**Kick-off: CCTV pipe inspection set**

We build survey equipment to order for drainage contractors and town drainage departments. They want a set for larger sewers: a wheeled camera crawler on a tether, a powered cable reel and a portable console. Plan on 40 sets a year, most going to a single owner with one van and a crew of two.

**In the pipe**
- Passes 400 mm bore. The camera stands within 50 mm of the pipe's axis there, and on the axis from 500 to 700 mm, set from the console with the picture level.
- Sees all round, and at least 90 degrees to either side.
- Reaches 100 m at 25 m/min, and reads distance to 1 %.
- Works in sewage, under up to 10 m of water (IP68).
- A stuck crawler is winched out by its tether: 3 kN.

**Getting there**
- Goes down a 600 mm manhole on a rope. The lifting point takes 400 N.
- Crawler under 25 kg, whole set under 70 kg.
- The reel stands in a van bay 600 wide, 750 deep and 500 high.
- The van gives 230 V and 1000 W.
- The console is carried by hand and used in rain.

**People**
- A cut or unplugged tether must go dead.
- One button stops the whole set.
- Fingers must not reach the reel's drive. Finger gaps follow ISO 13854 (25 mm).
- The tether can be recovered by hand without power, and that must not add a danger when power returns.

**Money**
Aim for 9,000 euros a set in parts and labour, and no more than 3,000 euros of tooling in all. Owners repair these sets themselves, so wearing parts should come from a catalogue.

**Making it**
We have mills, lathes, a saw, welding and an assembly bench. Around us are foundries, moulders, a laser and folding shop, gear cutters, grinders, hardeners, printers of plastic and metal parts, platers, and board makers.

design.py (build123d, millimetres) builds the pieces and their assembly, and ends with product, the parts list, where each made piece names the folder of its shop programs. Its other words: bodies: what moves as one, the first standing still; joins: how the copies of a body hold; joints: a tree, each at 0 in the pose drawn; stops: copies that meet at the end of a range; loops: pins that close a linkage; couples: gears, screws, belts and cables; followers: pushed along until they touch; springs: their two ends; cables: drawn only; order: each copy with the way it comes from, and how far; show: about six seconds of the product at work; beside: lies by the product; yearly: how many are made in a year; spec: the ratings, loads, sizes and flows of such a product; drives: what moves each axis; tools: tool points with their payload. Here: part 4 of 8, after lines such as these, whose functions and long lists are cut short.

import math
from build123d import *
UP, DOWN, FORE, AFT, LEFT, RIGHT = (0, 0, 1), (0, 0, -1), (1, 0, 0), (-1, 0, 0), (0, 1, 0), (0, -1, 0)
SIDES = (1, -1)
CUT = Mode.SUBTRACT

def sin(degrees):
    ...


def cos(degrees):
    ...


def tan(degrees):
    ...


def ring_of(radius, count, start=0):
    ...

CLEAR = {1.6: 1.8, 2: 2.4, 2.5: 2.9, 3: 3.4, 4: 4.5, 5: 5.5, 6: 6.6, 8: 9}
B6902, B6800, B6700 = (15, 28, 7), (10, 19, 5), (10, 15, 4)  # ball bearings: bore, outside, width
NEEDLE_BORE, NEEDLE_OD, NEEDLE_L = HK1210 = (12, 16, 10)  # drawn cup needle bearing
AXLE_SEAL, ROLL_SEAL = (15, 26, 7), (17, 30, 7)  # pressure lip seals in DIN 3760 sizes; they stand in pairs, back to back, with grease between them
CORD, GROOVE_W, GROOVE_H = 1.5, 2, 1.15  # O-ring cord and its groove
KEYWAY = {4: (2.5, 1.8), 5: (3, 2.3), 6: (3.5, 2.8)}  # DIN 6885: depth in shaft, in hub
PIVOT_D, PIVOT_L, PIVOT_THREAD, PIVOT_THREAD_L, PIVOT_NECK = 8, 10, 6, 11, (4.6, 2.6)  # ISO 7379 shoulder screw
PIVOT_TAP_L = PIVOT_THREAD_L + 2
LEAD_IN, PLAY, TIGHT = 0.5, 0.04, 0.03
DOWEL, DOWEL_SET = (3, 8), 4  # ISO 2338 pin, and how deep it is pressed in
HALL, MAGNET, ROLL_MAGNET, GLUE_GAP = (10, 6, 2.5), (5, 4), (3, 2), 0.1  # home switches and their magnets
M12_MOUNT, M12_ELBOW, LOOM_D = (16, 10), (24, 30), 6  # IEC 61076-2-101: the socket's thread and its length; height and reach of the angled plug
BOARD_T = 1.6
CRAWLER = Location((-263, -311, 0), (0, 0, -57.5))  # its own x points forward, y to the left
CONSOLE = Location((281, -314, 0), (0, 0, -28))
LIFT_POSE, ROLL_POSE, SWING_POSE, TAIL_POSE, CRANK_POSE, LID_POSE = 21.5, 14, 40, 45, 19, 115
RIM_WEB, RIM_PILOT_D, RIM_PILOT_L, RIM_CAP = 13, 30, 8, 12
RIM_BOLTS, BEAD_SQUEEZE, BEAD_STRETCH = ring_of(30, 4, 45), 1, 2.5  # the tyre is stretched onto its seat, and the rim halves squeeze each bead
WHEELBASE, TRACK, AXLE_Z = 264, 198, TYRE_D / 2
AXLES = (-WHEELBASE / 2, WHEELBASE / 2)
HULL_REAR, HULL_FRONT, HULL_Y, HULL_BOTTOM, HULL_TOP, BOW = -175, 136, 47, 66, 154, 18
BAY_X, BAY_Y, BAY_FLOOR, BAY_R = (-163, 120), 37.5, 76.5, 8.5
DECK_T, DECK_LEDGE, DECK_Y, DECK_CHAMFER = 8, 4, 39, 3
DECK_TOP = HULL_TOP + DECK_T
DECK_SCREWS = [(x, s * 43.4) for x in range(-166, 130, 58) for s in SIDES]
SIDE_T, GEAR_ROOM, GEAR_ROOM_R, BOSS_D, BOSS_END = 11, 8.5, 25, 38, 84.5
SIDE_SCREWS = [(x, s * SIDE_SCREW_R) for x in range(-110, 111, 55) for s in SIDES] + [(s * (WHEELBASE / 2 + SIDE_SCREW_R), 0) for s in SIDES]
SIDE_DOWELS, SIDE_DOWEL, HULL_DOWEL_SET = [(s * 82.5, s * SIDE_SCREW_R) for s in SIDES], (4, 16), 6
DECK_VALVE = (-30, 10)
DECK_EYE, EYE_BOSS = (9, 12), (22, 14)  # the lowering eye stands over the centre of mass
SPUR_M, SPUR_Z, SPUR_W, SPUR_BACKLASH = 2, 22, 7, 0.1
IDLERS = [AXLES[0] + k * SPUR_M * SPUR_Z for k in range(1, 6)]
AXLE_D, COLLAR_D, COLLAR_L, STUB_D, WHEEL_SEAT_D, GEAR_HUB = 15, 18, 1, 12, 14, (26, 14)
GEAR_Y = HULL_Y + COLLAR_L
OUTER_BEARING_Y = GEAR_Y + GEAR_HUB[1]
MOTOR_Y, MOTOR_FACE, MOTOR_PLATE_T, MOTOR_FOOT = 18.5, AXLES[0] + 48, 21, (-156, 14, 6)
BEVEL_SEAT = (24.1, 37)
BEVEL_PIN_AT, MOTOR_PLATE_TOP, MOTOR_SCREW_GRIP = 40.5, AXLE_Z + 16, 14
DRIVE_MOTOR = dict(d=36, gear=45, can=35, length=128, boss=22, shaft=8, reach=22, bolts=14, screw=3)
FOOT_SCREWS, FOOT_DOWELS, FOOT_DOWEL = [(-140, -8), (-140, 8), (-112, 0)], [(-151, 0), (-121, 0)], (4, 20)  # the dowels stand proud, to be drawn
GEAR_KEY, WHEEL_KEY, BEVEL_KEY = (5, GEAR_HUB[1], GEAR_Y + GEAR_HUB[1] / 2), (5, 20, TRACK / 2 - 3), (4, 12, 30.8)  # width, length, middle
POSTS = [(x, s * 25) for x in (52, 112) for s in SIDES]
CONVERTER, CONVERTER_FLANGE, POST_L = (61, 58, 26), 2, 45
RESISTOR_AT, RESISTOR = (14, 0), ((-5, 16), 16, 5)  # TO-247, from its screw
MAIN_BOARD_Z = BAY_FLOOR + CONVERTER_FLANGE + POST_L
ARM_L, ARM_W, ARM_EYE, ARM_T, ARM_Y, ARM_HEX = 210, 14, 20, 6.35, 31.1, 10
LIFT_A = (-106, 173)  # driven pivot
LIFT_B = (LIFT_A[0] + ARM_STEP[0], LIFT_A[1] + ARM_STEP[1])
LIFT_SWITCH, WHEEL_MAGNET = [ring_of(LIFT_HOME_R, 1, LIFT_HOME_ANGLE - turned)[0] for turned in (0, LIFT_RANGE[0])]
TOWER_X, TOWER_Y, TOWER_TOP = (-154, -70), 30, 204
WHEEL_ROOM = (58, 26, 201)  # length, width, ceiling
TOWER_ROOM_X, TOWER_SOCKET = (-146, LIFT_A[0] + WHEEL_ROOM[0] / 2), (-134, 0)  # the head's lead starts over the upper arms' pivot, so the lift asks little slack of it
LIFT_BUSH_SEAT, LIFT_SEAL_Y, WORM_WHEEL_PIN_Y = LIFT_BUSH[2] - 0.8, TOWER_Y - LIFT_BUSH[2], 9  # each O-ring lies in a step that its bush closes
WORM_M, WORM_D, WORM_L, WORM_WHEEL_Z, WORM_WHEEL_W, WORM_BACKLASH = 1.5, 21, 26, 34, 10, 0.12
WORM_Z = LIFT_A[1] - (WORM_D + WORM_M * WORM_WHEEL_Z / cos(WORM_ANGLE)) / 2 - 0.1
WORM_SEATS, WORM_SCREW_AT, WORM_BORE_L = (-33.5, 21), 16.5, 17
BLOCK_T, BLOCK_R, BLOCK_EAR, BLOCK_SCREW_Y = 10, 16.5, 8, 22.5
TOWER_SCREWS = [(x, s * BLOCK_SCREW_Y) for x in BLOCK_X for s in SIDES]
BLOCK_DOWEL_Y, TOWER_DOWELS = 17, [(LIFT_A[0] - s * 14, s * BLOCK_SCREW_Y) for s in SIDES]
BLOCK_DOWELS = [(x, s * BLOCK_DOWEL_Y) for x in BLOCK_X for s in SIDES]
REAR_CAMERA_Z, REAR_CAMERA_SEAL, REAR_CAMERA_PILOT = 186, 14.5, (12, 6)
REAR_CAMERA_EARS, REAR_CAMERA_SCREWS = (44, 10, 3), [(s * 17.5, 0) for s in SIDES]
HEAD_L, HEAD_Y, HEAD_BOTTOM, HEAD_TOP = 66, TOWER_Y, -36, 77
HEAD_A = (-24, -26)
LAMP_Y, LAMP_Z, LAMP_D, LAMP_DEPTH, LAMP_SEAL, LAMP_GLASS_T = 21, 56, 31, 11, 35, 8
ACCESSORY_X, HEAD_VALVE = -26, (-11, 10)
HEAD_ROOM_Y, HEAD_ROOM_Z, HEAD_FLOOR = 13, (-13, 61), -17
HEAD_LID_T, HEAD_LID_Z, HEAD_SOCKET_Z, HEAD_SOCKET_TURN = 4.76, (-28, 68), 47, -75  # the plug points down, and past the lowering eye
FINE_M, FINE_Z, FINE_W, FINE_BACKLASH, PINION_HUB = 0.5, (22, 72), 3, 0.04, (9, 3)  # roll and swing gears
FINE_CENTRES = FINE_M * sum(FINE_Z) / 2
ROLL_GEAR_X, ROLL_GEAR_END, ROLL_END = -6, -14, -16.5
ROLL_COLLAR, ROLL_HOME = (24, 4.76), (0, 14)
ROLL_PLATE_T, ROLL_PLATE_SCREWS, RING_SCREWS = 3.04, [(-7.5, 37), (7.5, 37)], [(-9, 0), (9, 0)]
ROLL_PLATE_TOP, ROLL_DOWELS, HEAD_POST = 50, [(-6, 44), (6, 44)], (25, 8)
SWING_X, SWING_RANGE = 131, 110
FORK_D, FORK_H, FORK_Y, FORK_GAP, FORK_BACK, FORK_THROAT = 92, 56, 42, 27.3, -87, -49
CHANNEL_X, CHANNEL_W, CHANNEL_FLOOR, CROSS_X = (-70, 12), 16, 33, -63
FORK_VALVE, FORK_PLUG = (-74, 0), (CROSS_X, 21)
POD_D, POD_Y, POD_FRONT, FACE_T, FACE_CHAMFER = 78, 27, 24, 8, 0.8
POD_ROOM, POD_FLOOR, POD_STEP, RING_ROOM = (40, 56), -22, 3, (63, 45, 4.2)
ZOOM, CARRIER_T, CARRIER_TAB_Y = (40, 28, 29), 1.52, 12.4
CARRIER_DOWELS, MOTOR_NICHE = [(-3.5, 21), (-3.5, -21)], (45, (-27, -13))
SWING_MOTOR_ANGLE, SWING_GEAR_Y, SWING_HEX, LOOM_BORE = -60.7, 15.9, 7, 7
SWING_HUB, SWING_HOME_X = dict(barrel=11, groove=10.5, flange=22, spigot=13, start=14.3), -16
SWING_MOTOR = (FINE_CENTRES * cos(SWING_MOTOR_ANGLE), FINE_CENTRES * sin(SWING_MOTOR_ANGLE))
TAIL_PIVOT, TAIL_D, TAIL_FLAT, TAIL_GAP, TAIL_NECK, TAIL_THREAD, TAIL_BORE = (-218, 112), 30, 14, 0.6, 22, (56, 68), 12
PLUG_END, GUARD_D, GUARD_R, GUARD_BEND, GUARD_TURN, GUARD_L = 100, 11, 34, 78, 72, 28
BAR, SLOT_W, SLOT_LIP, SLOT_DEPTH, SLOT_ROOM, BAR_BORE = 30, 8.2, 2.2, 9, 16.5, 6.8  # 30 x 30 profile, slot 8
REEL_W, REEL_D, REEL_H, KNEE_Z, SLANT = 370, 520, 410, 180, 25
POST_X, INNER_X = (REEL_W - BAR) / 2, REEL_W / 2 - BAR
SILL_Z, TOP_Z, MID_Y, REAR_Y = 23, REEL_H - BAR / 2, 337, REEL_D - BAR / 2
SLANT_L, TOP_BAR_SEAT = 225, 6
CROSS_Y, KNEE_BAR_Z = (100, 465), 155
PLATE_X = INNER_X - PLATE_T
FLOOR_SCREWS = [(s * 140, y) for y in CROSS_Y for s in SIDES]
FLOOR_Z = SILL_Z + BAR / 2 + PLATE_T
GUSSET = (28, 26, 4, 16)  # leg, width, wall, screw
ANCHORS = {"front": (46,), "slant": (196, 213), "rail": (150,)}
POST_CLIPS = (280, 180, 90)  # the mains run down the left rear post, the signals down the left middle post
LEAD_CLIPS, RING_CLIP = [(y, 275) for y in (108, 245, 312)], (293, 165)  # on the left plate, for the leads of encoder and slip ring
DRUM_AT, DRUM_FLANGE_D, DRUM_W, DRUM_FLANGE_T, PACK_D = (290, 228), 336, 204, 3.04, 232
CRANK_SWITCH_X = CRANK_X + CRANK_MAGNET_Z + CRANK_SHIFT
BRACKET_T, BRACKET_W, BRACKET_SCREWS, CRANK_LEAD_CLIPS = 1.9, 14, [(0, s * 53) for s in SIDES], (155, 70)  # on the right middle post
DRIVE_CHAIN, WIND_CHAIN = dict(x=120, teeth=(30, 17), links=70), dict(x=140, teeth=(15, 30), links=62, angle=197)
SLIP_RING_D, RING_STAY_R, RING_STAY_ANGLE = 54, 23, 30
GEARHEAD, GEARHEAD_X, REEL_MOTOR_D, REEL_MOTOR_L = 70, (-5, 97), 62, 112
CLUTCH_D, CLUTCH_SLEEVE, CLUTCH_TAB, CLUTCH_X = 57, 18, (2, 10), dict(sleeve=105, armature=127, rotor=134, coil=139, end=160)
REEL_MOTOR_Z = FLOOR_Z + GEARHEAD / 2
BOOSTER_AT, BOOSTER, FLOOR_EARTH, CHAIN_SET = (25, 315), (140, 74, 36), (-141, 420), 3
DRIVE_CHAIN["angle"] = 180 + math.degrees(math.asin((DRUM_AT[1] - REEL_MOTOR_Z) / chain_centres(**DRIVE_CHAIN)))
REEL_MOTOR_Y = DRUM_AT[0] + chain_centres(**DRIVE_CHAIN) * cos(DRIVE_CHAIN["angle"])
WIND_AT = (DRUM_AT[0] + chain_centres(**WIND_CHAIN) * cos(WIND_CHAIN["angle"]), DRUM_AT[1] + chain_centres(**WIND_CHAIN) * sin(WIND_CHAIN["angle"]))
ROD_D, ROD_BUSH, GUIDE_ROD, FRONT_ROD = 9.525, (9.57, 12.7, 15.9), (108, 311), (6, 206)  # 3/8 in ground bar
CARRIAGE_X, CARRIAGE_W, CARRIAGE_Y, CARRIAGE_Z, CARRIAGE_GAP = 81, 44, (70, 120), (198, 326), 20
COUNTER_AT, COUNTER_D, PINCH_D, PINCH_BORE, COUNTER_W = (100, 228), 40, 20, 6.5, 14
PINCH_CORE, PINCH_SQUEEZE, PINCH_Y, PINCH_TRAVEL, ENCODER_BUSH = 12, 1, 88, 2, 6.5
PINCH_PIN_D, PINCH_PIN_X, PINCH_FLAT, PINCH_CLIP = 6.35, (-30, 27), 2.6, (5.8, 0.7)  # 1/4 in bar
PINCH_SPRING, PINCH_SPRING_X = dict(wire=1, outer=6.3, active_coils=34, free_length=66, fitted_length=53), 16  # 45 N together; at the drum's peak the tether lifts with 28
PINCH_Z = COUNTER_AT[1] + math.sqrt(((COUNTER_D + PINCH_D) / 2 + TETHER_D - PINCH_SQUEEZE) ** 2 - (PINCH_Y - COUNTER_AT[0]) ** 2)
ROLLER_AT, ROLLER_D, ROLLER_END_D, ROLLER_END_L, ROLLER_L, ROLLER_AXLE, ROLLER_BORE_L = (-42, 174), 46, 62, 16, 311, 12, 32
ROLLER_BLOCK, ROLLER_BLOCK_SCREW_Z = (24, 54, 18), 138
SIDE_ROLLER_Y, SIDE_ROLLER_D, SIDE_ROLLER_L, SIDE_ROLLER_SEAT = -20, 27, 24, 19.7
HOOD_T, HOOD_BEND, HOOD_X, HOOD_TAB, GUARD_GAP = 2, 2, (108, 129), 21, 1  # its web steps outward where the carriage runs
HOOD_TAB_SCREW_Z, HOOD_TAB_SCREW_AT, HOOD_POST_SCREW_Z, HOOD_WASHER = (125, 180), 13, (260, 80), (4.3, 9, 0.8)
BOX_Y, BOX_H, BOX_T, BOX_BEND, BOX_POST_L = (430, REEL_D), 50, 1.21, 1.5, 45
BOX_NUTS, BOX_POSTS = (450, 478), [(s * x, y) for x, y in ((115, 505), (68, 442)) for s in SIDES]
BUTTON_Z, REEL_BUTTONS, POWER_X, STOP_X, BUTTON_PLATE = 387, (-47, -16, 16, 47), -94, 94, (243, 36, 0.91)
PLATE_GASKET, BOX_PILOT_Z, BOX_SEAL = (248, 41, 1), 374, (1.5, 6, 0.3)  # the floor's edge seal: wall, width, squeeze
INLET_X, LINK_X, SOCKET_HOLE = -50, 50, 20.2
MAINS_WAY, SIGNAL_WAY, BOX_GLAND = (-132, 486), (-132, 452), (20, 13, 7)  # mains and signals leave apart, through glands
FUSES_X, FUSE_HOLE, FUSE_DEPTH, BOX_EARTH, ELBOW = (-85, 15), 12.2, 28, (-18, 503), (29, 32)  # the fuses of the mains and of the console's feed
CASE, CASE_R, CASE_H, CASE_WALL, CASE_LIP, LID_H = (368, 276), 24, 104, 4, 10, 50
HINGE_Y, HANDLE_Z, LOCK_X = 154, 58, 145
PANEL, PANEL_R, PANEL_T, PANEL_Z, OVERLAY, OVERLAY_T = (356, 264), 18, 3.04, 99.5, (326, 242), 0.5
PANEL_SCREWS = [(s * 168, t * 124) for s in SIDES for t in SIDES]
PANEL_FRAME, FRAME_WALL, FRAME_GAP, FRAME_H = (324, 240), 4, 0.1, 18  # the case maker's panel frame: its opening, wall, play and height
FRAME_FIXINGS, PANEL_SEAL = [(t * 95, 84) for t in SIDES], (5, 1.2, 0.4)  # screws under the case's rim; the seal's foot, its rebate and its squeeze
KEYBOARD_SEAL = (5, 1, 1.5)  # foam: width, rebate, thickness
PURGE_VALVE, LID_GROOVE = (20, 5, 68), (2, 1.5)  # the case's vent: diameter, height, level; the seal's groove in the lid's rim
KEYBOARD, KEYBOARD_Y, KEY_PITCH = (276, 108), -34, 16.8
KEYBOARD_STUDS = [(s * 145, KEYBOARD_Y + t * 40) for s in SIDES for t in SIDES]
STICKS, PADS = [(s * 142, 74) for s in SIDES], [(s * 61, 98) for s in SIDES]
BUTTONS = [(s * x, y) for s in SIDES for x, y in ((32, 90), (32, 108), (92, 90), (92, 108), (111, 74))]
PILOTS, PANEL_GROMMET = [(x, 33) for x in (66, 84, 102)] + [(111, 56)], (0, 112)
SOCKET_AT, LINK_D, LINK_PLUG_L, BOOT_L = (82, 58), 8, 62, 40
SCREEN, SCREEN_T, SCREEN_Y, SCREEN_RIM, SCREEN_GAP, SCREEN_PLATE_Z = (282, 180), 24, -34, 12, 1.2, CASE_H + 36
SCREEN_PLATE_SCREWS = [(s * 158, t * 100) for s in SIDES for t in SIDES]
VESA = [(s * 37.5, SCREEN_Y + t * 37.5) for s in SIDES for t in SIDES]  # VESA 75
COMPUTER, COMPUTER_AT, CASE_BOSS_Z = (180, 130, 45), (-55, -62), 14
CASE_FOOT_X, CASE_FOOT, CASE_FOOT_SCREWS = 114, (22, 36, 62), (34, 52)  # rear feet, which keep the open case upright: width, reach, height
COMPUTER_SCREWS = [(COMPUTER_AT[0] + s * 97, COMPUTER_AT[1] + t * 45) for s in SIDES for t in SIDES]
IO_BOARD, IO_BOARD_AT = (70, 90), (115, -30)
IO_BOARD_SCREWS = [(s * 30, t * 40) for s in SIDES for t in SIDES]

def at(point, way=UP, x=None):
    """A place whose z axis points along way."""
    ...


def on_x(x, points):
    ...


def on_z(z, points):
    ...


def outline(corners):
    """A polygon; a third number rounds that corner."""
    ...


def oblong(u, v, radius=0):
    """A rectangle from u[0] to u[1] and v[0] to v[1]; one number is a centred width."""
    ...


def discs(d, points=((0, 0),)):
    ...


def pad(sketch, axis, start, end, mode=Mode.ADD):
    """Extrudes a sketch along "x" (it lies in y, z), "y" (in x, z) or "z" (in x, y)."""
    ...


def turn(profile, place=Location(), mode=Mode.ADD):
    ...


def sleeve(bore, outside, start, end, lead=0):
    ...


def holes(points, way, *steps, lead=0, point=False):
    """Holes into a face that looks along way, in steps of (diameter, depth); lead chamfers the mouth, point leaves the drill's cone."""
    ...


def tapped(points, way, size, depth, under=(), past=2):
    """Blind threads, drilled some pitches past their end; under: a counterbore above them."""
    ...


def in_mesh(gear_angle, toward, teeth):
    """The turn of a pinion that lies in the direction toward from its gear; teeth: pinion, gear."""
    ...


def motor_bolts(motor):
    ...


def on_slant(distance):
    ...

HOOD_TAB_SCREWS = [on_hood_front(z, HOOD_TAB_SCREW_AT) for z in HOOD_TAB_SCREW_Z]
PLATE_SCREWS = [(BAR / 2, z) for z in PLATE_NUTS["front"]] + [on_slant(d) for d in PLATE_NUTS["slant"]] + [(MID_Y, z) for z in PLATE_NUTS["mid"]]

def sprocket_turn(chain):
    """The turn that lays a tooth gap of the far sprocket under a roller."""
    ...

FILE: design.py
def make_front_roller():
    half, neck = ROLLER_L / 2, ROLLER_L / 2 - ROLLER_END_L - (ROLLER_END_D - ROLLER_D) / 2
    end = [(ROLLER_D, neck), (ROLLER_END_D, half - ROLLER_END_L), (ROLLER_END_D, half, 3), (ROLLER_AXLE, half, LEAD_IN), (ROLLER_AXLE, half - ROLLER_BORE_L), (0, half - ROLLER_BORE_L - ROLLER_AXLE / 2 / tan(59))]
    with BuildPart() as roller:
        turn([(c[0], -c[1], *c[2:]) for c in end[::-1]] + end)
    return roller.part


def make_roller_stub():
    """z = 0 lies on the block's inner face."""
    d = ROLLER_AXLE - 0.15
    with BuildPart() as stub:
        turn([(0, -ROLLER_BLOCK[0] + 6), (8 + 0.04, -ROLLER_BLOCK[0] + 6, LEAD_IN), (8 + 0.04, 0), (18, 0), (18, 1.7), (d, 1.7), (d, 30, 1), (0, 30)])
    return stub.part


def make_roller_block():
    width, reach, height = ROLLER_BLOCK
    z, foot = ROLLER_AT[1], ROLLER_BLOCK_SCREW_Z - 10
    with BuildPart() as block:
        pad(outline([(0, foot), (0, z + height / 2 - 4), (-4, z + height / 2), (-reach, z + height / 2, 6), (-reach, z - height / 2, 6), (-6, z - height / 2, 8), (-6, foot, 2)]), "x", -width / 2, width / 2)
        holes([(width / 2, *ROLLER_AT)], FORE, (8, width), lead=0.3)
        holes([(0, -6, ROLLER_BLOCK_SCREW_Z)], RIGHT, (CLEAR[6], 6))
        tapped([(0, SIDE_ROLLER_Y, z + height / 2)], UP, PIVOT_THREAD, PIVOT_TAP_L)
    return block.part


def make_side_roller():
    with BuildPart() as roller:
        turn([(PIVOT_D + 0.1, 0, 0.3), (SIDE_ROLLER_D, 0, 1.5), (SIDE_ROLLER_D, SIDE_ROLLER_L, 1.5), (16, SIDE_ROLLER_L), (16, SIDE_ROLLER_SEAT), (PIVOT_D + 0.1, SIDE_ROLLER_SEAT)])
    return roller.part


# ==== Reel: button box and panel parts

def box_front_holes():
    """x, z and diameter."""
    return [(POWER_X, BUTTON_Z, 19.2), (STOP_X, BUTTON_Z, 22.3)] + [(x, z, d) for x in REEL_BUTTONS for z, d in ((BUTTON_Z, 12.2), (BOX_PILOT_Z, 5.2))]


def box_section(inset):
    (front, back), radius = BOX_Y, BOX_T + BOX_BEND - inset
    return outline([(front + inset, REEL_H - BOX_H), (front + inset, REEL_H - inset, radius), (back - inset, REEL_H - inset, radius), (back - inset, REEL_H - BOX_H)])


def box_plan(gap, radius=0):
    """The inside of the box, less a gap."""
    inset = BOX_T + gap
    return oblong(2 * (INNER_X - inset), (BOX_Y[0] + inset, BOX_Y[1] - inset), radius)


def make_button_box():
    """Front, top and rear; the two ends are TIG-welded on all along, and the seams dressed flush."""
    (front, back), t = BOX_Y, BOX_T
    with BuildPart() as box:
        pad(box_section(0) - box_section(t), "x", t - INNER_X, INNER_X - t)
        for x, z, d in box_front_holes():
            holes([(x, front, z)], RIGHT, (d, t))
        holes([(INLET_X, back, BUTTON_Z), (LINK_X, back, BUTTON_Z)], LEFT, (SOCKET_HOLE, t))
        holes([(x, back, BUTTON_Z) for x in FUSES_X], LEFT, (FUSE_HOLE, t))
        holes(on_z(REEL_H, BOX_POSTS), UP, (3, t))
        holes(on_z(REEL_H, [BOX_EARTH]), UP, (4, t))
    return box.part


def make_box_end():
    with BuildPart() as end:
        pad(box_section(0), "z", 0, BOX_T)
        holes([(y, TOP_Z, BOX_T) for y in BOX_NUTS], UP, (CLEAR[6], BOX_T))
    return end.part


def make_box_floor():
    with BuildPart() as floor:
        pad(box_plan(BOX_SEAL[0], 2), "z", 0, BOX_T)
        pad(discs(CLEAR[3], BOX_POSTS) + discs(BOX_GLAND[0] + 0.3, [MAINS_WAY, SIGNAL_WAY]), "z", 0, BOX_T, CUT)
    return floor.part


def make_box_seal():
    """U-section round the floor's edge; it presses on the box's walls."""
    wall, width, squeeze = BOX_SEAL
    with BuildPart() as seal:
        pad(box_plan(-squeeze, 0.5) - box_plan(width, 1), "z", -1, BOX_T + 1)
        pad(box_plan(wall, 2), "z", 0, BOX_T, CUT)
    return seal.part


def make_button_plate(size=BUTTON_PLATE):
    with BuildPart() as plate:
        pad(oblong(*size[:2], 3), "z", 0, size[2])
        for x, z, d in box_front_holes():
            pad(discs(d, [(x, z - BUTTON_Z)]), "z", 0, size[2], CUT)
    return plate.part


def make_plate_gasket():
    return make_button_plate(PLATE_GASKET)


def make_panel_body(thread, bezel, height, depth, recess=0):
    """A switch or socket in a round hole: bezel above z = 0, threaded neck and terminals below."""
    with BuildPart() as body:
        turn([(0, -depth), (thread - 3, -depth), (thread - 3, 5 - depth), (thread, 5 - depth), (thread, 0), (bezel, 0), (bezel, height, min(height / 3, 1))] + ([(recess, height), (recess, 0), (0, 0)] if recess else [(0, height)]))
    return body.part


def make_cap(d, height):
    with BuildPart() as cap:
        turn(sleeve(0, d, 0, height, 0)[:2] + [(d, height, d / 6), (0, height)])
    return cap.part


def make_mushroom():
    with BuildPart() as head:
        turn([(0, 0), (18, 0), (18, 14), (30, 14, 1), (30, 21), (24, 25), (12, 27), (0, 27)])
    return head.part


def make_link_plug():
    """Circular plug M20 with its coupling nut, back shell and cable clamp."""
    with BuildPart() as plug:
        turn([(0, 0), (15, 0), (15, 12), (23, 12), (23, 8), (20, 8), (20, 3), (27, 3, 1), (27, 16, 1), (22, 16), (22, 19), (25, 19, 1), (25, 32, 1), (19, 32), (19, 36), (22, 36, 1), (22, 50, 1), (17, 50), (17, LINK_PLUG_L, 1), (12, LINK_PLUG_L), (12, 52), (LINK_D, 52), (LINK_D, 40), (0, 40)])
    return plug.part


def make_angle_plug():
    """The same plug with an elbow; the cable leaves along +x."""
    height, reach = ELBOW
    with BuildPart() as plug:
        turn([(0, 0), (15, 0), (15, 12), (23, 12), (23, 8), (20, 8), (20, 3), (27, 3, 1), (27, 16, 1), (22, 16), (22, height + 11, 3), (0, height + 11)])
        turn(sleeve(0, 17, 0, reach, 1), at((0, 0, height), FORE))
        holes([(reach, 0, height)], FORE, (12, 10), (LINK_D, 22))
    return plug.part


def make_plug_boot():
    with BuildPart() as boot:
        turn([(LINK_D, -10), (12, -10), (12, 0), (13, 0), (10.5, BOOT_L), (LINK_D, BOOT_L)])
    return boot.part


def make_link_socket():
    with BuildPart() as socket:
        turn([(0, -18), (16, -18), (16, -12), (20, -12), (20, 0), (26, 0), (26, 2.5), (20, 2.5), (20, 11, 0.5), (15, 11), (15, 0), (0, 0)])
    return socket.part


# ==== Console

def case_plan(grow):
    return oblong(CASE[0] + 2 * grow, CASE[1] + 2 * grow, CASE_R + grow)


def case_rim(low, high):
    """The lip round the parting, with its corner bumpers."""
    pad(case_plan(CASE_LIP - 4), "z", low, high)
    for s in SIDES:
        for t in SIDES:
            pad(case_plan(CASE_LIP) & oblong((s * 135, s * 220), (t * 74, t * (220 if t < 0 else 132))), "z", low, high)


HINGE_KNUCKLES, HINGE_PIN = ((70, 90), (90.3, 119.7), (120, 140)), (4, 70)


def make_case():
    """A stock case, which its supplier drills, and fits with welded bosses and brass threads for computer and board."""
    floor, front = CASE_WALL + 4, -CASE[1] / 2
    with BuildPart() as case:
        pad(case_plan(0), "z", 4, CASE_H)
        fillet(case.faces().sort_by(Axis.Z)[0].edges(), 20)
        case_rim(CASE_H - 14, CASE_H)
        for s in SIDES:
            for x in (100, 128, 162):  # ribs, which end as feet
                pad(outline([(front - 7, CASE_H - 10), (front - 1, 30), (front + 16, 0), (-front - 8, 0), (-front + 4, 12), (-front + 4, CASE_H - 20), (0, CASE_H - 10)]), "x", s * x - 2.5, s * x + 2.5)
            pad(oblong((s * 48, s * 78), (front - 12, front + 1)), "z", HANDLE_Z - 10, HANDLE_Z + 14)
            pad(oblong((s * LOCK_X - 11, s * LOCK_X + 11), (front - 24, front)), "z", CASE_H - 8, CASE_H - 1)
            for a, b in HINGE_KNUCKLES[::2]:
                pad(discs(11, [(HINGE_Y, CASE_H)]) + oblong((-front - 1, HINGE_Y), (CASE_H - 14, CASE_H)), "x", s * a, s * b)
            pad(oblong((-front - 1, HINGE_Y + 16), (CASE_H - 14, CASE_H - 6)) + oblong((HINGE_Y + 8, HINGE_Y + 16), (CASE_H - 14, CASE_H)), "x", s * HINGE_KNUCKLES[1][0], s * HINGE_KNUCKLES[1][1])  # the lid's stop
        pad(oblong((-front - 1, HINGE_Y + 20), (CASE_H - 14, CASE_H - 10)), "x", -HINGE_KNUCKLES[2][1], HINGE_KNUCKLES[2][1])
        with BuildPart(mode=Mode.PRIVATE) as room:
            pad(case_plan(-CASE_WALL), "z", floor, CASE_H + 1)
            fillet(room.faces().sort_by(Axis.Z)[0].edges(), 16)
        add(room.part, mode=CUT)
        for s in SIDES:
            holes(on_x(s * CASE[0] / 2, FRAME_FIXINGS), (s, 0, 0), (CLEAR[4], CASE_WALL))
        board = [(IO_BOARD_AT[0] + u, IO_BOARD_AT[1] + v) for u, v in IO_BOARD_SCREWS]
        pad(discs(10, COMPUTER_SCREWS) + discs(7, board), "z", floor, CASE_BOSS_Z)
        holes(on_z(CASE_BOSS_Z, COMPUTER_SCREWS + board), UP, (3, 7))
        holes([(CASE[0] / 2, *SOCKET_AT)], FORE, (SOCKET_HOLE, CASE_WALL))
        holes([(s * CASE_FOOT_X, -front, z) for s in SIDES for z in CASE_FOOT_SCREWS], LEFT, (CLEAR[4], CASE_WALL))
        holes([(-CASE[0] / 2, HINGE_Y, CASE_H)], AFT, (HINGE_PIN[0], CASE[0]))
        holes([(s * LOCK_X, front - 17, CASE_H) for s in SIDES], UP, (7, 10))
    return case.part


def make_purge_valve():
    d, height, _ = PURGE_VALVE
    with BuildPart() as valve:
        turn([(0, 0), (d, 0), (d, height, 1), (d / 2, height), (d / 2, height - 1), (0, height - 1)])
        pad(discs(3, ring_of(d / 2 + 0.5, 8)), "z", 1, height, CUT)
    return valve.part


def make_panel_frame():
    """Screwed to the case's side walls; z = 0 carries the panel."""
    (foot, rebate, _), inset = PANEL_SEAL, -CASE_WALL - FRAME_GAP
    side, fixings = CASE[0] / 2 + inset, [(y, z - PANEL_Z + PANEL_T) for y, z in FRAME_FIXINGS]
    with BuildPart() as frame:
        pad(case_plan(inset) - oblong(*PANEL_FRAME, 14), "z", -FRAME_WALL, 0)
        pad(case_plan(inset) - case_plan(inset - FRAME_WALL), "z", -FRAME_H, 0)
        pad(discs(10, PANEL_SCREWS), "z", -12, 0)
        pad(case_plan(0) - case_plan(-CASE_WALL - foot), "z", -rebate, 0, CUT)
        holes(on_z(0, PANEL_SCREWS), UP, (4, 9))
        for s in SIDES:
            pad(discs(10, fixings), "x", s * (side - 12), s * (side - 1))
            holes(on_x(s * side, fixings), (s, 0, 0), (4, 9))
    return frame.part


def make_panel_seal():
    """L-section: its foot lies under the panel, and its upright is squeezed between the panel's edge and the case's wall."""
    foot, rebate, squeeze = PANEL_SEAL
    with BuildPart() as seal:
        pad(case_plan(squeeze - CASE_WALL) - case_plan(0.5 - CASE_WALL - foot), "z", -rebate, PANEL_T)
        pad(oblong(*PANEL, PANEL_R), "z", rebate / 4, PANEL_T, CUT)
    return seal.part


def make_case_foot():
    """Lies between two ribs; y = 0 is the case's rear wall."""
    width, reach, height = CASE_FOOT
    with BuildPart() as foot:
        pad(outline([(0, 24), (reach - 20, 0, 3), (reach, 0, 2), (reach, 10, 6), (14, height, 4), (0, height)]), "x", -width / 2, width / 2)
        tapped([(0, 0, z) for z in CASE_FOOT_SCREWS], RIGHT, 4, 12.5)
    return foot.part


def make_lid():
    """As it lies when shut."""
    top, front = CASE_H + LID_H, -CASE[1] / 2
    with BuildPart() as lid:
        pad(case_plan(0), "z", CASE_H, top)
        fillet(lid.faces().sort_by(Axis.Z)[-1].edges(), 10)
        case_rim(CASE_H, CASE_H + 12)
        for s in SIDES:
            pad(outline([(s * 30, front + 1), (s * 38, front - 20), (s * 72, front - 20), (s * 74, front + 1)]), "z", CASE_H + 1, CASE_H + 10)
            pad(oblong((s * LOCK_X - 11, s * LOCK_X + 11), (front - 24, front)), "z", CASE_H + 1, CASE_H + 8)
            for x in (100, 128):
                pad(outline([(front - 11, CASE_H + 1), (front - 5, top - 14), (front + 12, top + 3), (-front - 14, top + 3), (-front - 4, top - 14), (-front - 4, CASE_H + 1)]), "x", s * x - 2.5, s * x + 2.5)
            stop = (HINGE_Y + 18 * cos(LID_POSE), CASE_H + 18 * sin(LID_POSE))
            pad(discs(11, [(HINGE_Y, CASE_H)]) + outline([(HINGE_Y, CASE_H), stop, (-front - 1, stop[1]), (-front - 1, CASE_H)]), "x", s * HINGE_KNUCKLES[1][0], s * HINGE_KNUCKLES[1][1])
        pad(case_plan(-CASE_WALL), "z", CASE_H, top - CASE_WALL, CUT)
        pad(case_plan(LID_GROOVE[0]) - case_plan(0), "z", CASE_H, CASE_H + LID_GROOVE[1], CUT)
        pad(discs(12, SCREEN_PLATE_SCREWS), "z", SCREEN_PLATE_Z + PANEL_T, top - 2)
        holes(on_z(SCREEN_PLATE_Z + PANEL_T, SCREEN_PLATE_SCREWS), DOWN, (4, 8))
        holes([(-CASE[0] / 2, HINGE_Y, CASE_H)], AFT, (HINGE_PIN[0] + 0.2, CASE[0]))
        holes([(s * LOCK_X, front - 17, CASE_H) for s in SIDES], DOWN, (7, 10))
    return lid.part


def make_lid_seal():
    width, depth = LID_GROOVE
    with BuildPart() as seal:
        pad(case_plan(width) - case_plan(0), "z", CASE_H - depth / 2, CASE_H + depth)
    return seal.part


def make_latch():
    with BuildPart() as latch:
        pad(outline([(0, 0), (-6, 0, 2), (-6, 12, 3), (-3, 24, 1), (0, 24)]), "x", -11.5, 11.5)
        pad(oblong(4, (-10, -4.5)), "z", 0, 20, CUT)
    return latch.part


def make_lock_guard():
    with BuildPart() as guard:
        pad(oblong(18, (-7, 3.9), 2) - discs(6.5), "z", 0, 0.9)
    return guard.part


def make_handle():
    front = -CASE[1] / 2 - 12
    with BuildPart() as handle:
        half = [(76, front), (76, front - 24, 6), (56, front - 42, 8)]
        inner = [(44, front - 23, 5), (54, front - 13, 4), (54, front)]
        pad(outline([(-c[0], *c[1:]) for c in half] + half[::-1] + inner[::-1] + [(-c[0], *c[1:]) for c in inner]), "z", HANDLE_Z - 8, HANDLE_Z + 6)
        fillet([e for e in handle.edges() if not e.bounding_box().size.Z and e.bounding_box().min.Y < front - 1], 3)
    return handle.part

def panel_holes():
    return discs(24, STICKS) + discs(22.2, PADS) + discs(12.2, BUTTONS) + discs(5.2, PILOTS) + discs(10, [PANEL_GROMMET]) + oblong(KEYBOARD[0] + 0.6, (KEYBOARD_Y - KEYBOARD[1] / 2 - 0.3, KEYBOARD_Y + KEYBOARD[1] / 2 + 0.3), 3)


def make_panel():
    with BuildPart() as panel:
        pad(oblong(*PANEL, PANEL_R), "z", -PANEL_T, 0)
        pad(panel_holes() + discs(CLEAR[4], PANEL_SCREWS), "z", -PANEL_T, 0, CUT)
        holes(on_z(0, KEYBOARD_STUDS), UP, (3, PANEL_T))
    return panel.part


def make_overlay():
    with BuildPart() as overlay:
        pad(oblong(*OVERLAY, 2), "z", 0, OVERLAY_T)
        pad(panel_holes(), "z", 0, OVERLAY_T, CUT)
    return overlay.part


def keyboard_seal_plan():
    return oblong(*[side + 2 * KEYBOARD_SEAL[0] for side in KEYBOARD], 5) - oblong(*KEYBOARD, 3)


def make_keyboard_gasket():
    with BuildPart() as gasket:
        pad(keyboard_seal_plan(), "z", 0, KEYBOARD_SEAL[2])
    return gasket.part


def make_keyboard():
    rows = [[1] * 4 + [5] + [1] * 7, [2] + [1] * 10 + [2, 1, 1], [1.75] + [1] * 11 + [2.25, 1], [1.5] + [1] * 12 + [1.5, 1], [1] * 13 + [2, 1], [1] * 16]
    with BuildPart() as tray:
        pad(oblong(*KEYBOARD, 3), "z", -PANEL_T, 2)
        pad(oblong(KEYBOARD[0] + 24, KEYBOARD[1] + 14, 3), "z", -PANEL_T - 8, -PANEL_T)
        pad(keyboard_seal_plan(), "z", -PANEL_T - KEYBOARD_SEAL[1], -PANEL_T, CUT)
        pad(oblong(KEYBOARD[0] - 5, KEYBOARD[1] - 5, 1), "z", -2, 2, CUT)
        holes([(x, y - KEYBOARD_Y, -PANEL_T) for x, y in KEYBOARD_STUDS], UP, (CLEAR[3], 8))
        caps = []
        for k, row in enumerate(rows):
            for n, width in enumerate(row):
                middle = Pos((sum(row[:n]) + width / 2 - 8) * KEY_PITCH, (k - 2.5) * KEY_PITCH, 0)
                caps.append(Solid.make_loft([Wire.make_rect(width * KEY_PITCH - gap, KEY_PITCH - gap, Plane.XY.offset(z)) for z, gap in ((-2, 1.4), (4, 4.5))], ruled=True).moved(middle))
        add(caps)
    return tray.part


def make_joystick():
    with BuildPart() as stick:
        turn([(0, -34), (21, -34), (21, -14), (23.8, -14), (23.8, 0), (33, 0), (33, 3, 1), (24, 5), (22, 8), (16, 9), (14, 13), (8, 15), (8, 20), (0, 20)])
    return stick.part


def make_joystick_knob():
    with BuildPart() as knob:
        turn([(0, 0), (10, 0), (17, 6), (18, 17, 2.5), (0, 17)])
    return knob.part


def make_rocker_pad():
    """Four-way switch."""
    with BuildPart() as rocker:
        turn([(0, -22), (19, -22), (19, -14), (22, -14), (22, 0), (33, 0), (33, 3, 1), (27, 3), (27, 1.5), (24, 1.5), (23, 4.5), (12, 3), (10, 5), (0, 5)])
    return rocker.part


def make_screen_plate():
    with BuildPart() as plate:
        pad(oblong(CASE[0] - 2 * CASE_WALL - 2, CASE[1] - 2 * CASE_WALL - 2, CASE_R - CASE_WALL), "z", 0, PANEL_T)
        pad(discs(CLEAR[4], SCREEN_PLATE_SCREWS + VESA), "z", 0, PANEL_T, CUT)
    return plate.part


def make_monitor():
    with BuildPart() as monitor:
        pad(oblong(*SCREEN, 3), "z", 0, SCREEN_T)
        pad(oblong(SCREEN[0] - 2 * SCREEN_RIM, SCREEN[1] - 2 * SCREEN_RIM), "z", SCREEN_T - 4, SCREEN_T, CUT)
        chamfer(monitor.faces().sort_by(Axis.Z)[-1].inner_wires()[0].edges(), 2.5)
        holes([(x, y - SCREEN_Y, 0) for x, y in VESA], DOWN, (4, 8))
    return monitor.part


def make_display():
    with BuildPart() as display:
        pad(oblong(*[side - 2 * (SCREEN_RIM + SCREEN_GAP) for side in SCREEN]), "z", SCREEN_T - 4, SCREEN_T - 3)
    return display.part


def make_computer():
    with BuildPart() as computer:
        pad(oblong(*COMPUTER[:2], 3), "z", 0, COMPUTER[2])
        pad(oblong(COMPUTER[0] + 26, COMPUTER[1] - 20, 3), "z", 0, 2)
        pad(Sketch() + [oblong((x - 2, x + 2), COMPUTER[1]) for x in range(-80, 81, 10)], "z", COMPUTER[2] - 6, COMPUTER[2], CUT)
        holes([(x - COMPUTER_AT[0], y - COMPUTER_AT[1], 2) for x, y in COMPUTER_SCREWS], UP, (CLEAR[3], 2))
    return computer.part


def make_console_board():
    with BuildPart() as board:
        pad(oblong(*IO_BOARD, 3), "z", 0, BOARD_T)
        holes(on_z(BOARD_T, IO_BOARD_SCREWS), UP, (3.2, BOARD_T))
    return board.part


# ==== Where each copy stands

def spots(frame, points, way=UP, x=None):
    return [frame * at(p, way, x) for p in points]


def flank(x, y, side, z=AXLE_Z):
    """A place on one side of the crawler, with its z axis outward."""
    return CRAWLER * at((x, side * y, z), (0, side, 0), FORE)


def up_by(places, z):
    return [place * Pos(0, 0, z) for place in places]


def flipped(places, z):
    return [place * Pos(0, 0, z) * Rot(180, 0, 0) for place in places]


def back_to_back(places, mouth, seal):
    """Two lip seals in one bore: the first holds the air in, the second the water out."""
    return up_by(places, mouth - LEAD_IN - 2 * seal[2]) + flipped(places, mouth - LEAD_IN)


def radial(place, radius, z):
    """A set screw or cross pin on the +x side of a shaft."""
    return place * at((radius, 0, z), FORE)


def key_place(shaft, key, shaft_d):
    return shaft * Pos(shaft_d / 2 - KEYWAY[key[0]][0], 0, key[2])


def across(x, point, side=1):
    """A place in the reel whose z axis runs across it, outward on the given side."""
    return at((side * x, *point), (side, 0, 0), (0, side, 0))


CORNERS = [(x, s) for s in SIDES for x in AXLES]  # left rear, left front, right rear, right front
SHAFTS = [flank(x, 0, s) for x, s in CORNERS]
WHEELS = up_by(SHAFTS, TRACK / 2)
COVERS = [flank(0, HULL_Y, s) for s in SIDES]
IDLER_PLACES = [flank(x, 0, s) * Rot(0, 0, (k + 1) * 180 / SPUR_Z) for s in SIDES for k, x in enumerate(IDLERS)]
DRIVE_MOTORS = spots(CRAWLER, [(MOTOR_FACE, s * MOTOR_Y, AXLE_Z) for s in SIDES], AFT, UP)
BEVEL_PINIONS = [CRAWLER * at((AXLES[0], s * MOTOR_Y, AXLE_Z), FORE, UP) for s in SIDES]

ALONG_ARM = (cos(LIFT_POSE), 0, sin(LIFT_POSE))
LIFT, UPPER = [CRAWLER * at((x, 0, z), RIGHT, ALONG_ARM) for x, z in (LIFT_A, LIFT_B)]
ARM_SIDES = (Rot(180, 0, 0), Location())  # left, right
WORM = CRAWLER * at((LIFT_A[0], 0, WORM_Z), FORE, UP) * Rot(0, 0, -(LIFT_POSE + 90) * WORM_WHEEL_Z)
WORM_BLOCKS = [CRAWLER * at((LIFT_A[0] + x, 0, WORM_Z), (s, 0, 0), (0, s, 0)) for x, s in zip(WORM_SEATS[::-1], SIDES)]
ARM_PIVOTS = [arm * side * Pos(x, 0, 0) for arm, x in ((LIFT, ARM_L), (UPPER, ARM_L), (UPPER, 0)) for side in ARM_SIDES]

HEAD = CRAWLER * Pos(LIFT_A[0] + ARM_L * cos(LIFT_POSE) - HEAD_A[0], 0, LIFT_A[1] + ARM_L * sin(LIFT_POSE) - HEAD_A[1])
NOSE = HEAD * at((0, 0, 0), FORE, LEFT)
LAMPS = [HEAD * at((-LAMP_DEPTH, s * LAMP_Y, LAMP_Z), FORE, (0, s, 0)) for s in SIDES]
HEAD_LID = HEAD * at((-HEAD_L, 0, 0), AFT, RIGHT)
ROLL = NOSE * Rot(0, 0, ROLL_POSE)
ROLL_PLATE = NOSE * Pos(0, 0, HEAD_FLOOR - ROLL_PLATE_T)
HEAD_BOARD = ROLL_PLATE * Pos(0, 0, -HEAD_POST[0]) * Rot(0, 180, 0)
ROLL_ROTOR = ROLL_PLATE * Pos(0, FINE_CENTRES, 0) * Rot(0, 0, in_mesh(ROLL_POSE, 90, FINE_Z))
FORK = HEAD * Rot(ROLL_POSE, 0, 0) * Pos(SWING_X, 0, 0)
CHEEKS = [FORK * at((0, 0, 0), (0, s, 0), FORE) for s in SIDES]
POD = FORK * Rot(0, -SWING_POSE, 0)
FACE = POD * at((POD_FRONT, 0, 0), FORE, LEFT)
SWING_CASE = POD * at((SWING_MOTOR[0], CARRIER_TAB_Y, SWING_MOTOR[1]), LEFT, FORE)
SWING_ROTOR = SWING_CASE * Rot(0, 0, in_mesh(SWING_POSE, -SWING_MOTOR_ANGLE, FINE_Z))
PINIONS = [ROLL_ROTOR * Pos(0, 0, ROLL_GEAR_X - FINE_W - HEAD_FLOOR + ROLL_PLATE_T), *flipped([SWING_ROTOR], SWING_GEAR_Y + FINE_W - CARRIER_TAB_Y)]
TAIL = CRAWLER * at((TAIL_PIVOT[0], 0, TAIL_PIVOT[1]), (-cos(TAIL_POSE), 0, sin(TAIL_POSE)), (sin(TAIL_POSE), 0, cos(TAIL_POSE)))
GUARD = TAIL * Pos(0, 0, PLUG_END) * Rot(0, 0, GUARD_TURN)
LOOM_SOCKETS = [CRAWLER * Pos(*TOWER_SOCKET, WHEEL_ROOM[2]), HEAD_LID * Location((0, HEAD_SOCKET_Z), HEAD_SOCKET_TURN)]
LOOM_ENDS = up_by(LOOM_SOCKETS, M12_MOUNT[1] - 4)
REAR_CAMERA = CRAWLER * at((TOWER_X[0], 0, REAR_CAMERA_Z), AFT, LEFT)
HOME_SWITCHES = [CRAWLER * at((LIFT_A[0] + LIFT_SWITCH[0], WHEEL_ROOM[1] / 2, LIFT_A[1] + LIFT_SWITCH[1]), RIGHT, FORE), ROLL_PLATE * Pos(*ROLL_HOME, ROLL_PLATE_T), POD * at((SWING_HOME_X, -POD_ROOM[0] / 2, 0), LEFT, UP)]
VALVES = [CRAWLER * Pos(*DECK_VALVE, DECK_TOP), FORK * Pos(*FORK_VALVE, FORK_H / 2 - 1.5), HEAD * at((HEAD_VALVE[0], -HEAD_Y, HEAD_VALVE[1]), RIGHT)]

REEL = Location()
ALONG_SLANT = (0, sin(SLANT), cos(SLANT))
DRUM = across(0, DRUM_AT) * Rot(0, 0, CRANK_POSE)
DRUM_ENDS = [DRUM, DRUM * Rot(180, 0, 0)]
DRUM_SIDE = DRUM_ENDS[1] * Pos(0, 0, DRUM_W / 2 + DRUM_FLANGE_T)
UNITS = [at((s * INNER_X, *DRUM_AT), (s, 0, 0), UP) for s in SIDES]
UNIT_RINGS = up_by([end * Rot(0, 0, 180) for end in DRUM_ENDS], INNER_X)
RING_STATOR = across(-PLATE_X, DRUM_AT) * Rot(0, 0, RING_STAY_ANGLE)
GEARHEAD_FACE = across(GEARHEAD_X[1], (REEL_MOTOR_Y, REEL_MOTOR_Z))
REEL_ROTOR = GEARHEAD_FACE * Rot(0, 0, sprocket_turn(DRIVE_CHAIN))
WIND = across(0, WIND_AT) * Rot(0, 0, sprocket_turn(WIND_CHAIN))
CARRIAGE = Pos(CARRIAGE_X, 0, 0)
ENCODER = across(CARRIAGE_X - CARRIAGE_W / 2, COUNTER_AT)
PINCH = across(CARRIAGE_X, (PINCH_Y, PINCH_Z))
PINCH_ENDS = [PINCH, PINCH * Rot(180, 0, 0)]
PINCH_SPRINGS = spots(CARRIAGE, [(s * PINCH_SPRING_X, PINCH_Y, PINCH_Z + PINCH_FLAT) for s in SIDES])
COLLARS = [across(PLATE_X - 16, GUIDE_ROD, s) * Rot(0, 0, 90 - 90 * s) for s in SIDES]
CORNER_PIECES = [at((s * INNER_X, *on_slant(SLANT_L)), -Vector(ALONG_SLANT), (-s, 0, 0)) for s in SIDES]
GUSSETS = [at((s * INNER_X, BAR / 2, SILL_Z + BAR / 2), UP, (-s, 0, 0)) for s in SIDES]
SIDE_ROLLERS = [Pos(s * POST_X, SIDE_ROLLER_Y, ROLLER_AT[1] + ROLLER_BLOCK[2] / 2) for s in SIDES]
BOX_FLOOR_Z, FASCIA_T = REEL_H - 2 * BOX_T - BOX_POST_L, PLATE_GASKET[2] + BUTTON_PLATE[2]
BOX_SOCKETS = spots(REEL, [(x, BOX_Y[1], BUTTON_Z) for x in (INLET_X, LINK_X)], LEFT, FORE)
FUSES = spots(REEL, [(x, BOX_Y[1], BUTTON_Z) for x in FUSES_X], LEFT, FORE)
EARTH_TAGS = [at((*BOX_EARTH, REEL_H - BOX_T), DOWN, RIGHT), at((*FLOOR_EARTH, FLOOR_Z), UP, RIGHT)]


def on_box(*xs, z=BUTTON_Z):
    return spots(REEL, [(x, BOX_Y[0] - FASCIA_T, z) for x in xs], RIGHT, FORE)


def frame_screws(s):
    x, seat = s * POST_X, BAR / 2 - SLOT_DEPTH
    return [at((x, BAR / 2 - seat, SILL_Z), RIGHT), at((x, REAR_Y + seat, SILL_Z), LEFT), at((x, MID_Y, SILL_Z - seat), DOWN), Pos(x, MID_Y, TOP_Z + seat), Pos(x, REAR_Y, TOP_Z + seat),
            *[across(POST_X + seat, place, s) for place in ((CROSS_Y[0], SILL_Z), (CROSS_Y[1], SILL_Z), (BAR / 2, KNEE_BAR_Z))]]


def slot_nuts(s):
    """Each with its x axis toward the end of the slot that it is slid in from: five for the side plate, then gusset, roller block, box."""
    inward, slots = (-s, 0, 0), [UP] + [ALONG_SLANT] * 2 + [UP] * 2
    return [*[at((s * INNER_X, *place), inward, slot) for place, slot in zip(PLATE_SCREWS, slots)], at((s * INNER_X, BAR / 2, SILL_Z + BAR / 2 + GUSSET[3]), inward, DOWN),
            at((s * POST_X, 0, ROLLER_BLOCK_SCREW_Z), RIGHT, UP), *[at((s * INNER_X, y, TOP_Z), inward, LEFT) for y in BOX_NUTS]]


def anchors(s):
    """In the front post, the slant post and the top rail; placed like the slot nuts."""
    x, outward = s * POST_X, (0, -cos(SLANT), sin(SLANT))
    return [at((x, 0, z), RIGHT, UP) for z in ANCHORS["front"]] + up_by([at((x, *on_slant(d)), outward, ALONG_SLANT) for d in ANCHORS["slant"]], BAR / 2) + [at((x, y, REEL_H), UP, RIGHT) for y in ANCHORS["rail"]]


FLOOR_NUTS = [at((x, y, SILL_Z + BAR / 2), UP, (x, 0, 0)) for x, y in FLOOR_SCREWS]
GUSSET_NUTS = [at((s * (INNER_X - GUSSET[3]), BAR / 2, SILL_Z + BAR / 2), UP, (s, 0, 0)) for s in SIDES]
BOX_FIXINGS = slot_nuts(1)[7:] + slot_nuts(-1)[7:]
MAINS_CLIPS = spots(REEL, [(-INNER_X, REAR_Y, z) for z in POST_CLIPS], FORE, LEFT)
SIGNAL_CLIPS = spots(REEL, [(-POST_X, MID_Y + BAR / 2, z) for z in POST_CLIPS], LEFT, AFT)
RING_CLIPS, ENCODER_CLIPS = spots(REEL, on_x(-PLATE_X, [RING_CLIP]), FORE, RIGHT), spots(REEL, on_x(-PLATE_X, LEAD_CLIPS), FORE, DOWN)
BRACKET = at((POST_X, MID_Y - BAR / 2, DRUM_AT[1]), RIGHT, FORE)
CRANK_SWITCH = BRACKET * Location((CRANK_SWITCH_X - POST_X, 0, BRACKET_T), -90)
BRACKET_SEATS, CRANK_CLIPS = spots(BRACKET, on_z(0, BRACKET_SCREWS), UP, LEFT), spots(BRACKET, [(0, z - DRUM_AT[1], 0) for z in CRANK_LEAD_CLIPS], UP, AFT)
HOOD_NUTS = spots(REEL, [(POST_X, MID_Y + BAR / 2, z) for z in HOOD_POST_SCREW_Z], LEFT, UP)
HOOD_SEATS, CHAIN_COVER = up_by(spots(REEL, on_x(PLATE_X, HOOD_TAB_SCREWS), AFT) + HOOD_NUTS, HOOD_T), across(INNER_X, (0, 0))

LID = CONSOLE * Pos(0, HINGE_Y, CASE_H) * Rot(-LID_POSE, 0, 0) * Pos(0, -HINGE_Y, -CASE_H)
DESK = CONSOLE * Pos(0, 0, PANEL_Z)
MONITOR = LID * at((0, SCREEN_Y, SCREEN_PLATE_Z), DOWN, FORE)
CASE_FOOT_SEATS = spots(CONSOLE, [(s * CASE_FOOT_X, CASE[1] / 2 - CASE_WALL, z) for s in SIDES for z in CASE_FOOT_SCREWS], RIGHT)
FRAME_SEATS, PANEL_SEATS = [CONSOLE * across(CASE[0] / 2, place, s) for s in SIDES for place in FRAME_FIXINGS], spots(DESK, on_z(0, PANEL_SCREWS))
CONSOLE_SOCKET = CONSOLE * at((CASE[0] / 2, *SOCKET_AT), FORE, LEFT)
LINKS = [BOX_SOCKETS[1], CONSOLE_SOCKET]
BOOTS = [LINKS[0] * at((ELBOW[1], 0, ELBOW[0]), FORE), LINKS[1] * Pos(0, 0, LINK_PLUG_L)]


def on_desk(points):
    return spots(DESK, on_z(OVERLAY_T, points))


SEAT = GROOVE_H / 2
AT = {
    # Hull and wheel drive
    "Hull": [CRAWLER], "Deck": [CRAWLER], "Motor plate": [CRAWLER], "Side cover": COVERS,
    "Deck seal": [CRAWLER * Pos(0, 0, HULL_TOP - SEAT)], "Side seal": up_by(COVERS, SEAT),
    "Deck screw": spots(CRAWLER, on_z(HULL_TOP + DECK_LEDGE, DECK_SCREWS)),
    "Side screw": [place for cover in COVERS for place in spots(cover, on_z(SIDE_T, SIDE_SCREWS))],
    "Cover dowel": [place for cover in COVERS for place in spots(cover, on_z(-HULL_DOWEL_SET, SIDE_DOWELS))], "Foot dowel": spots(CRAWLER, on_z(BAY_FLOOR - HULL_DOWEL_SET, FOOT_DOWELS)),
    "Rear axle": SHAFTS[::2], "Front axle": SHAFTS[1::2], "Axle gear": up_by(SHAFTS, GEAR_Y),
    "Axle bearing": up_by(SHAFTS, HULL_Y - B6902[2]) + up_by(SHAFTS, OUTER_BEARING_Y), "Axle seal": back_to_back(SHAFTS, BOSS_END, AXLE_SEAL),
    "Gear key": [key_place(shaft, GEAR_KEY, AXLE_D) for shaft in SHAFTS], "Wheel key": [key_place(shaft, WHEEL_KEY, WHEEL_SEAT_D) for shaft in SHAFTS],
    "Bevel key": [key_place(shaft, BEVEL_KEY, STUB_D) for shaft in SHAFTS[::2]],
    "Bevel wheel": up_by(SHAFTS[::2], MOTOR_Y), "Bevel pinion": BEVEL_PINIONS,
    "Circlip 12": up_by(SHAFTS[::2], BEVEL_SEAT[0] - 1.05) + [REEL_ROTOR * Pos(0, 0, CLUTCH_X["end"] - GEARHEAD_X[1] + 0.05)],
    "Idler": up_by(IDLER_PLACES, GEAR_Y), "Idler bush": up_by(IDLER_PLACES, HULL_Y + 0.3), "Idler pin": up_by(IDLER_PLACES, BAY_Y),
    "Drive motor": DRIVE_MOTORS, "Drive motor shaft": [pinion * Pos(0, 0, MOTOR_FACE - AXLES[0]) * Rot(180, 0, 0) for pinion in BEVEL_PINIONS],
    "Pinion pin": [radial(pinion, -HK1210[0] / 2, BEVEL_PIN_AT) for pinion in BEVEL_PINIONS], "Needle bearing": up_by(BEVEL_PINIONS, MOTOR_FACE - MOTOR_PLATE_T - AXLES[0]),
    "Motor screw": [place for motor in DRIVE_MOTORS for place in spots(motor, on_z(MOTOR_SCREW_GRIP, motor_bolts(DRIVE_MOTOR)))],
    "Foot screw": spots(CRAWLER, on_z(BAY_FLOOR + MOTOR_FOOT[2], FOOT_SCREWS)),
    "Tyre": WHEELS, "Inner rim": WHEELS, "Outer rim": WHEELS, "Hub screw": up_by(WHEELS, RIM_CAP),
    "Rim screw": [place for wheel in WHEELS for place in spots(wheel, on_z(RIM_CAP, RIM_BOLTS))],
    "Converter": [CRAWLER * Pos(0, 0, BAY_FLOOR)], "Board post": spots(CRAWLER, on_z(BAY_FLOOR + CONVERTER_FLANGE, POSTS)), "Main board": [CRAWLER * Pos(0, 0, MAIN_BOARD_Z)],
    "Board screw": spots(CRAWLER, on_z(MAIN_BOARD_Z + BOARD_T, POSTS)) + spots(CONSOLE * Pos(*IO_BOARD_AT), on_z(CASE_BOSS_Z + BOARD_T, IO_BOARD_SCREWS)) + spots(HEAD_BOARD, on_z(BOARD_T, ROLL_PLATE_SCREWS)),
    "Brake resistor": [CRAWLER * Pos(*RESISTOR_AT, BAY_FLOOR)], "Resistor screw": [CRAWLER * Pos(*RESISTOR_AT, BAY_FLOOR + RESISTOR[2])],
    "Eye bolt": [CRAWLER * Pos(*DECK_EYE, DECK_TOP + EYE_BOSS[1])], "Loom socket": LOOM_SOCKETS, "Loom plug": LOOM_ENDS,
    "Loom O-ring": up_by(LOOM_SOCKETS, -SEAT), "Loom nut": up_by(LOOM_SOCKETS[:1], TOWER_TOP - WHEEL_ROOM[2]) + up_by(LOOM_SOCKETS[1:], HEAD_LID_T),

    "Dowel": spots(CRAWLER, on_z(DECK_TOP - DOWEL_SET, TOWER_DOWELS)) + spots(CRAWLER, on_z(HULL_TOP + DOWEL_SET, BLOCK_DOWELS), DOWN)
    + spots(HEAD, on_x(HEAD_FLOOR + DOWEL_SET, ROLL_DOWELS), AFT) + spots(POD, on_x(POD_FLOOR - DOWEL_SET, CARRIER_DOWELS), FORE),
    "Home switch": HOME_SWITCHES, "Magnet": [LIFT * Pos(*WHEEL_MAGNET, -(WORM_WHEEL_W + MAGNET[1]) / 2), CHEEKS[1] * Pos(SWING_HOME_X, 0, CHANNEL_FLOOR - MAGNET[1])],
    "Gland": [CRAWLER * at((BAY_X[0], 0, TAIL_PIVOT[1]), FORE, LEFT)], "Fill valve": VALVES, "Valve cap": up_by(VALVES[:2], 4), "Head valve cap": up_by(VALVES[2:], 4),
    # Lift
    "Lift tower": [CRAWLER], "Tower seal": [CRAWLER * Pos(0, 0, DECK_TOP + SEAT)], "Tower O-ring": spots(CRAWLER, on_z(DECK_TOP + SEAT, TOWER_SCREWS)),
    "Tower screw": spots(CRAWLER, on_z(HULL_TOP - BLOCK_EAR, TOWER_SCREWS), DOWN),
    "Rear camera": [REAR_CAMERA], "Camera O-ring": up_by([REAR_CAMERA], SEAT), "Camera screw": spots(REAR_CAMERA, on_z(REAR_CAMERA_EARS[2], REAR_CAMERA_SCREWS)),
    "Lift shaft": [LIFT], "Worm wheel": [LIFT], "Wheel pin": [LIFT * at((0, 12, s * WORM_WHEEL_PIN_Y), RIGHT) for s in SIDES],
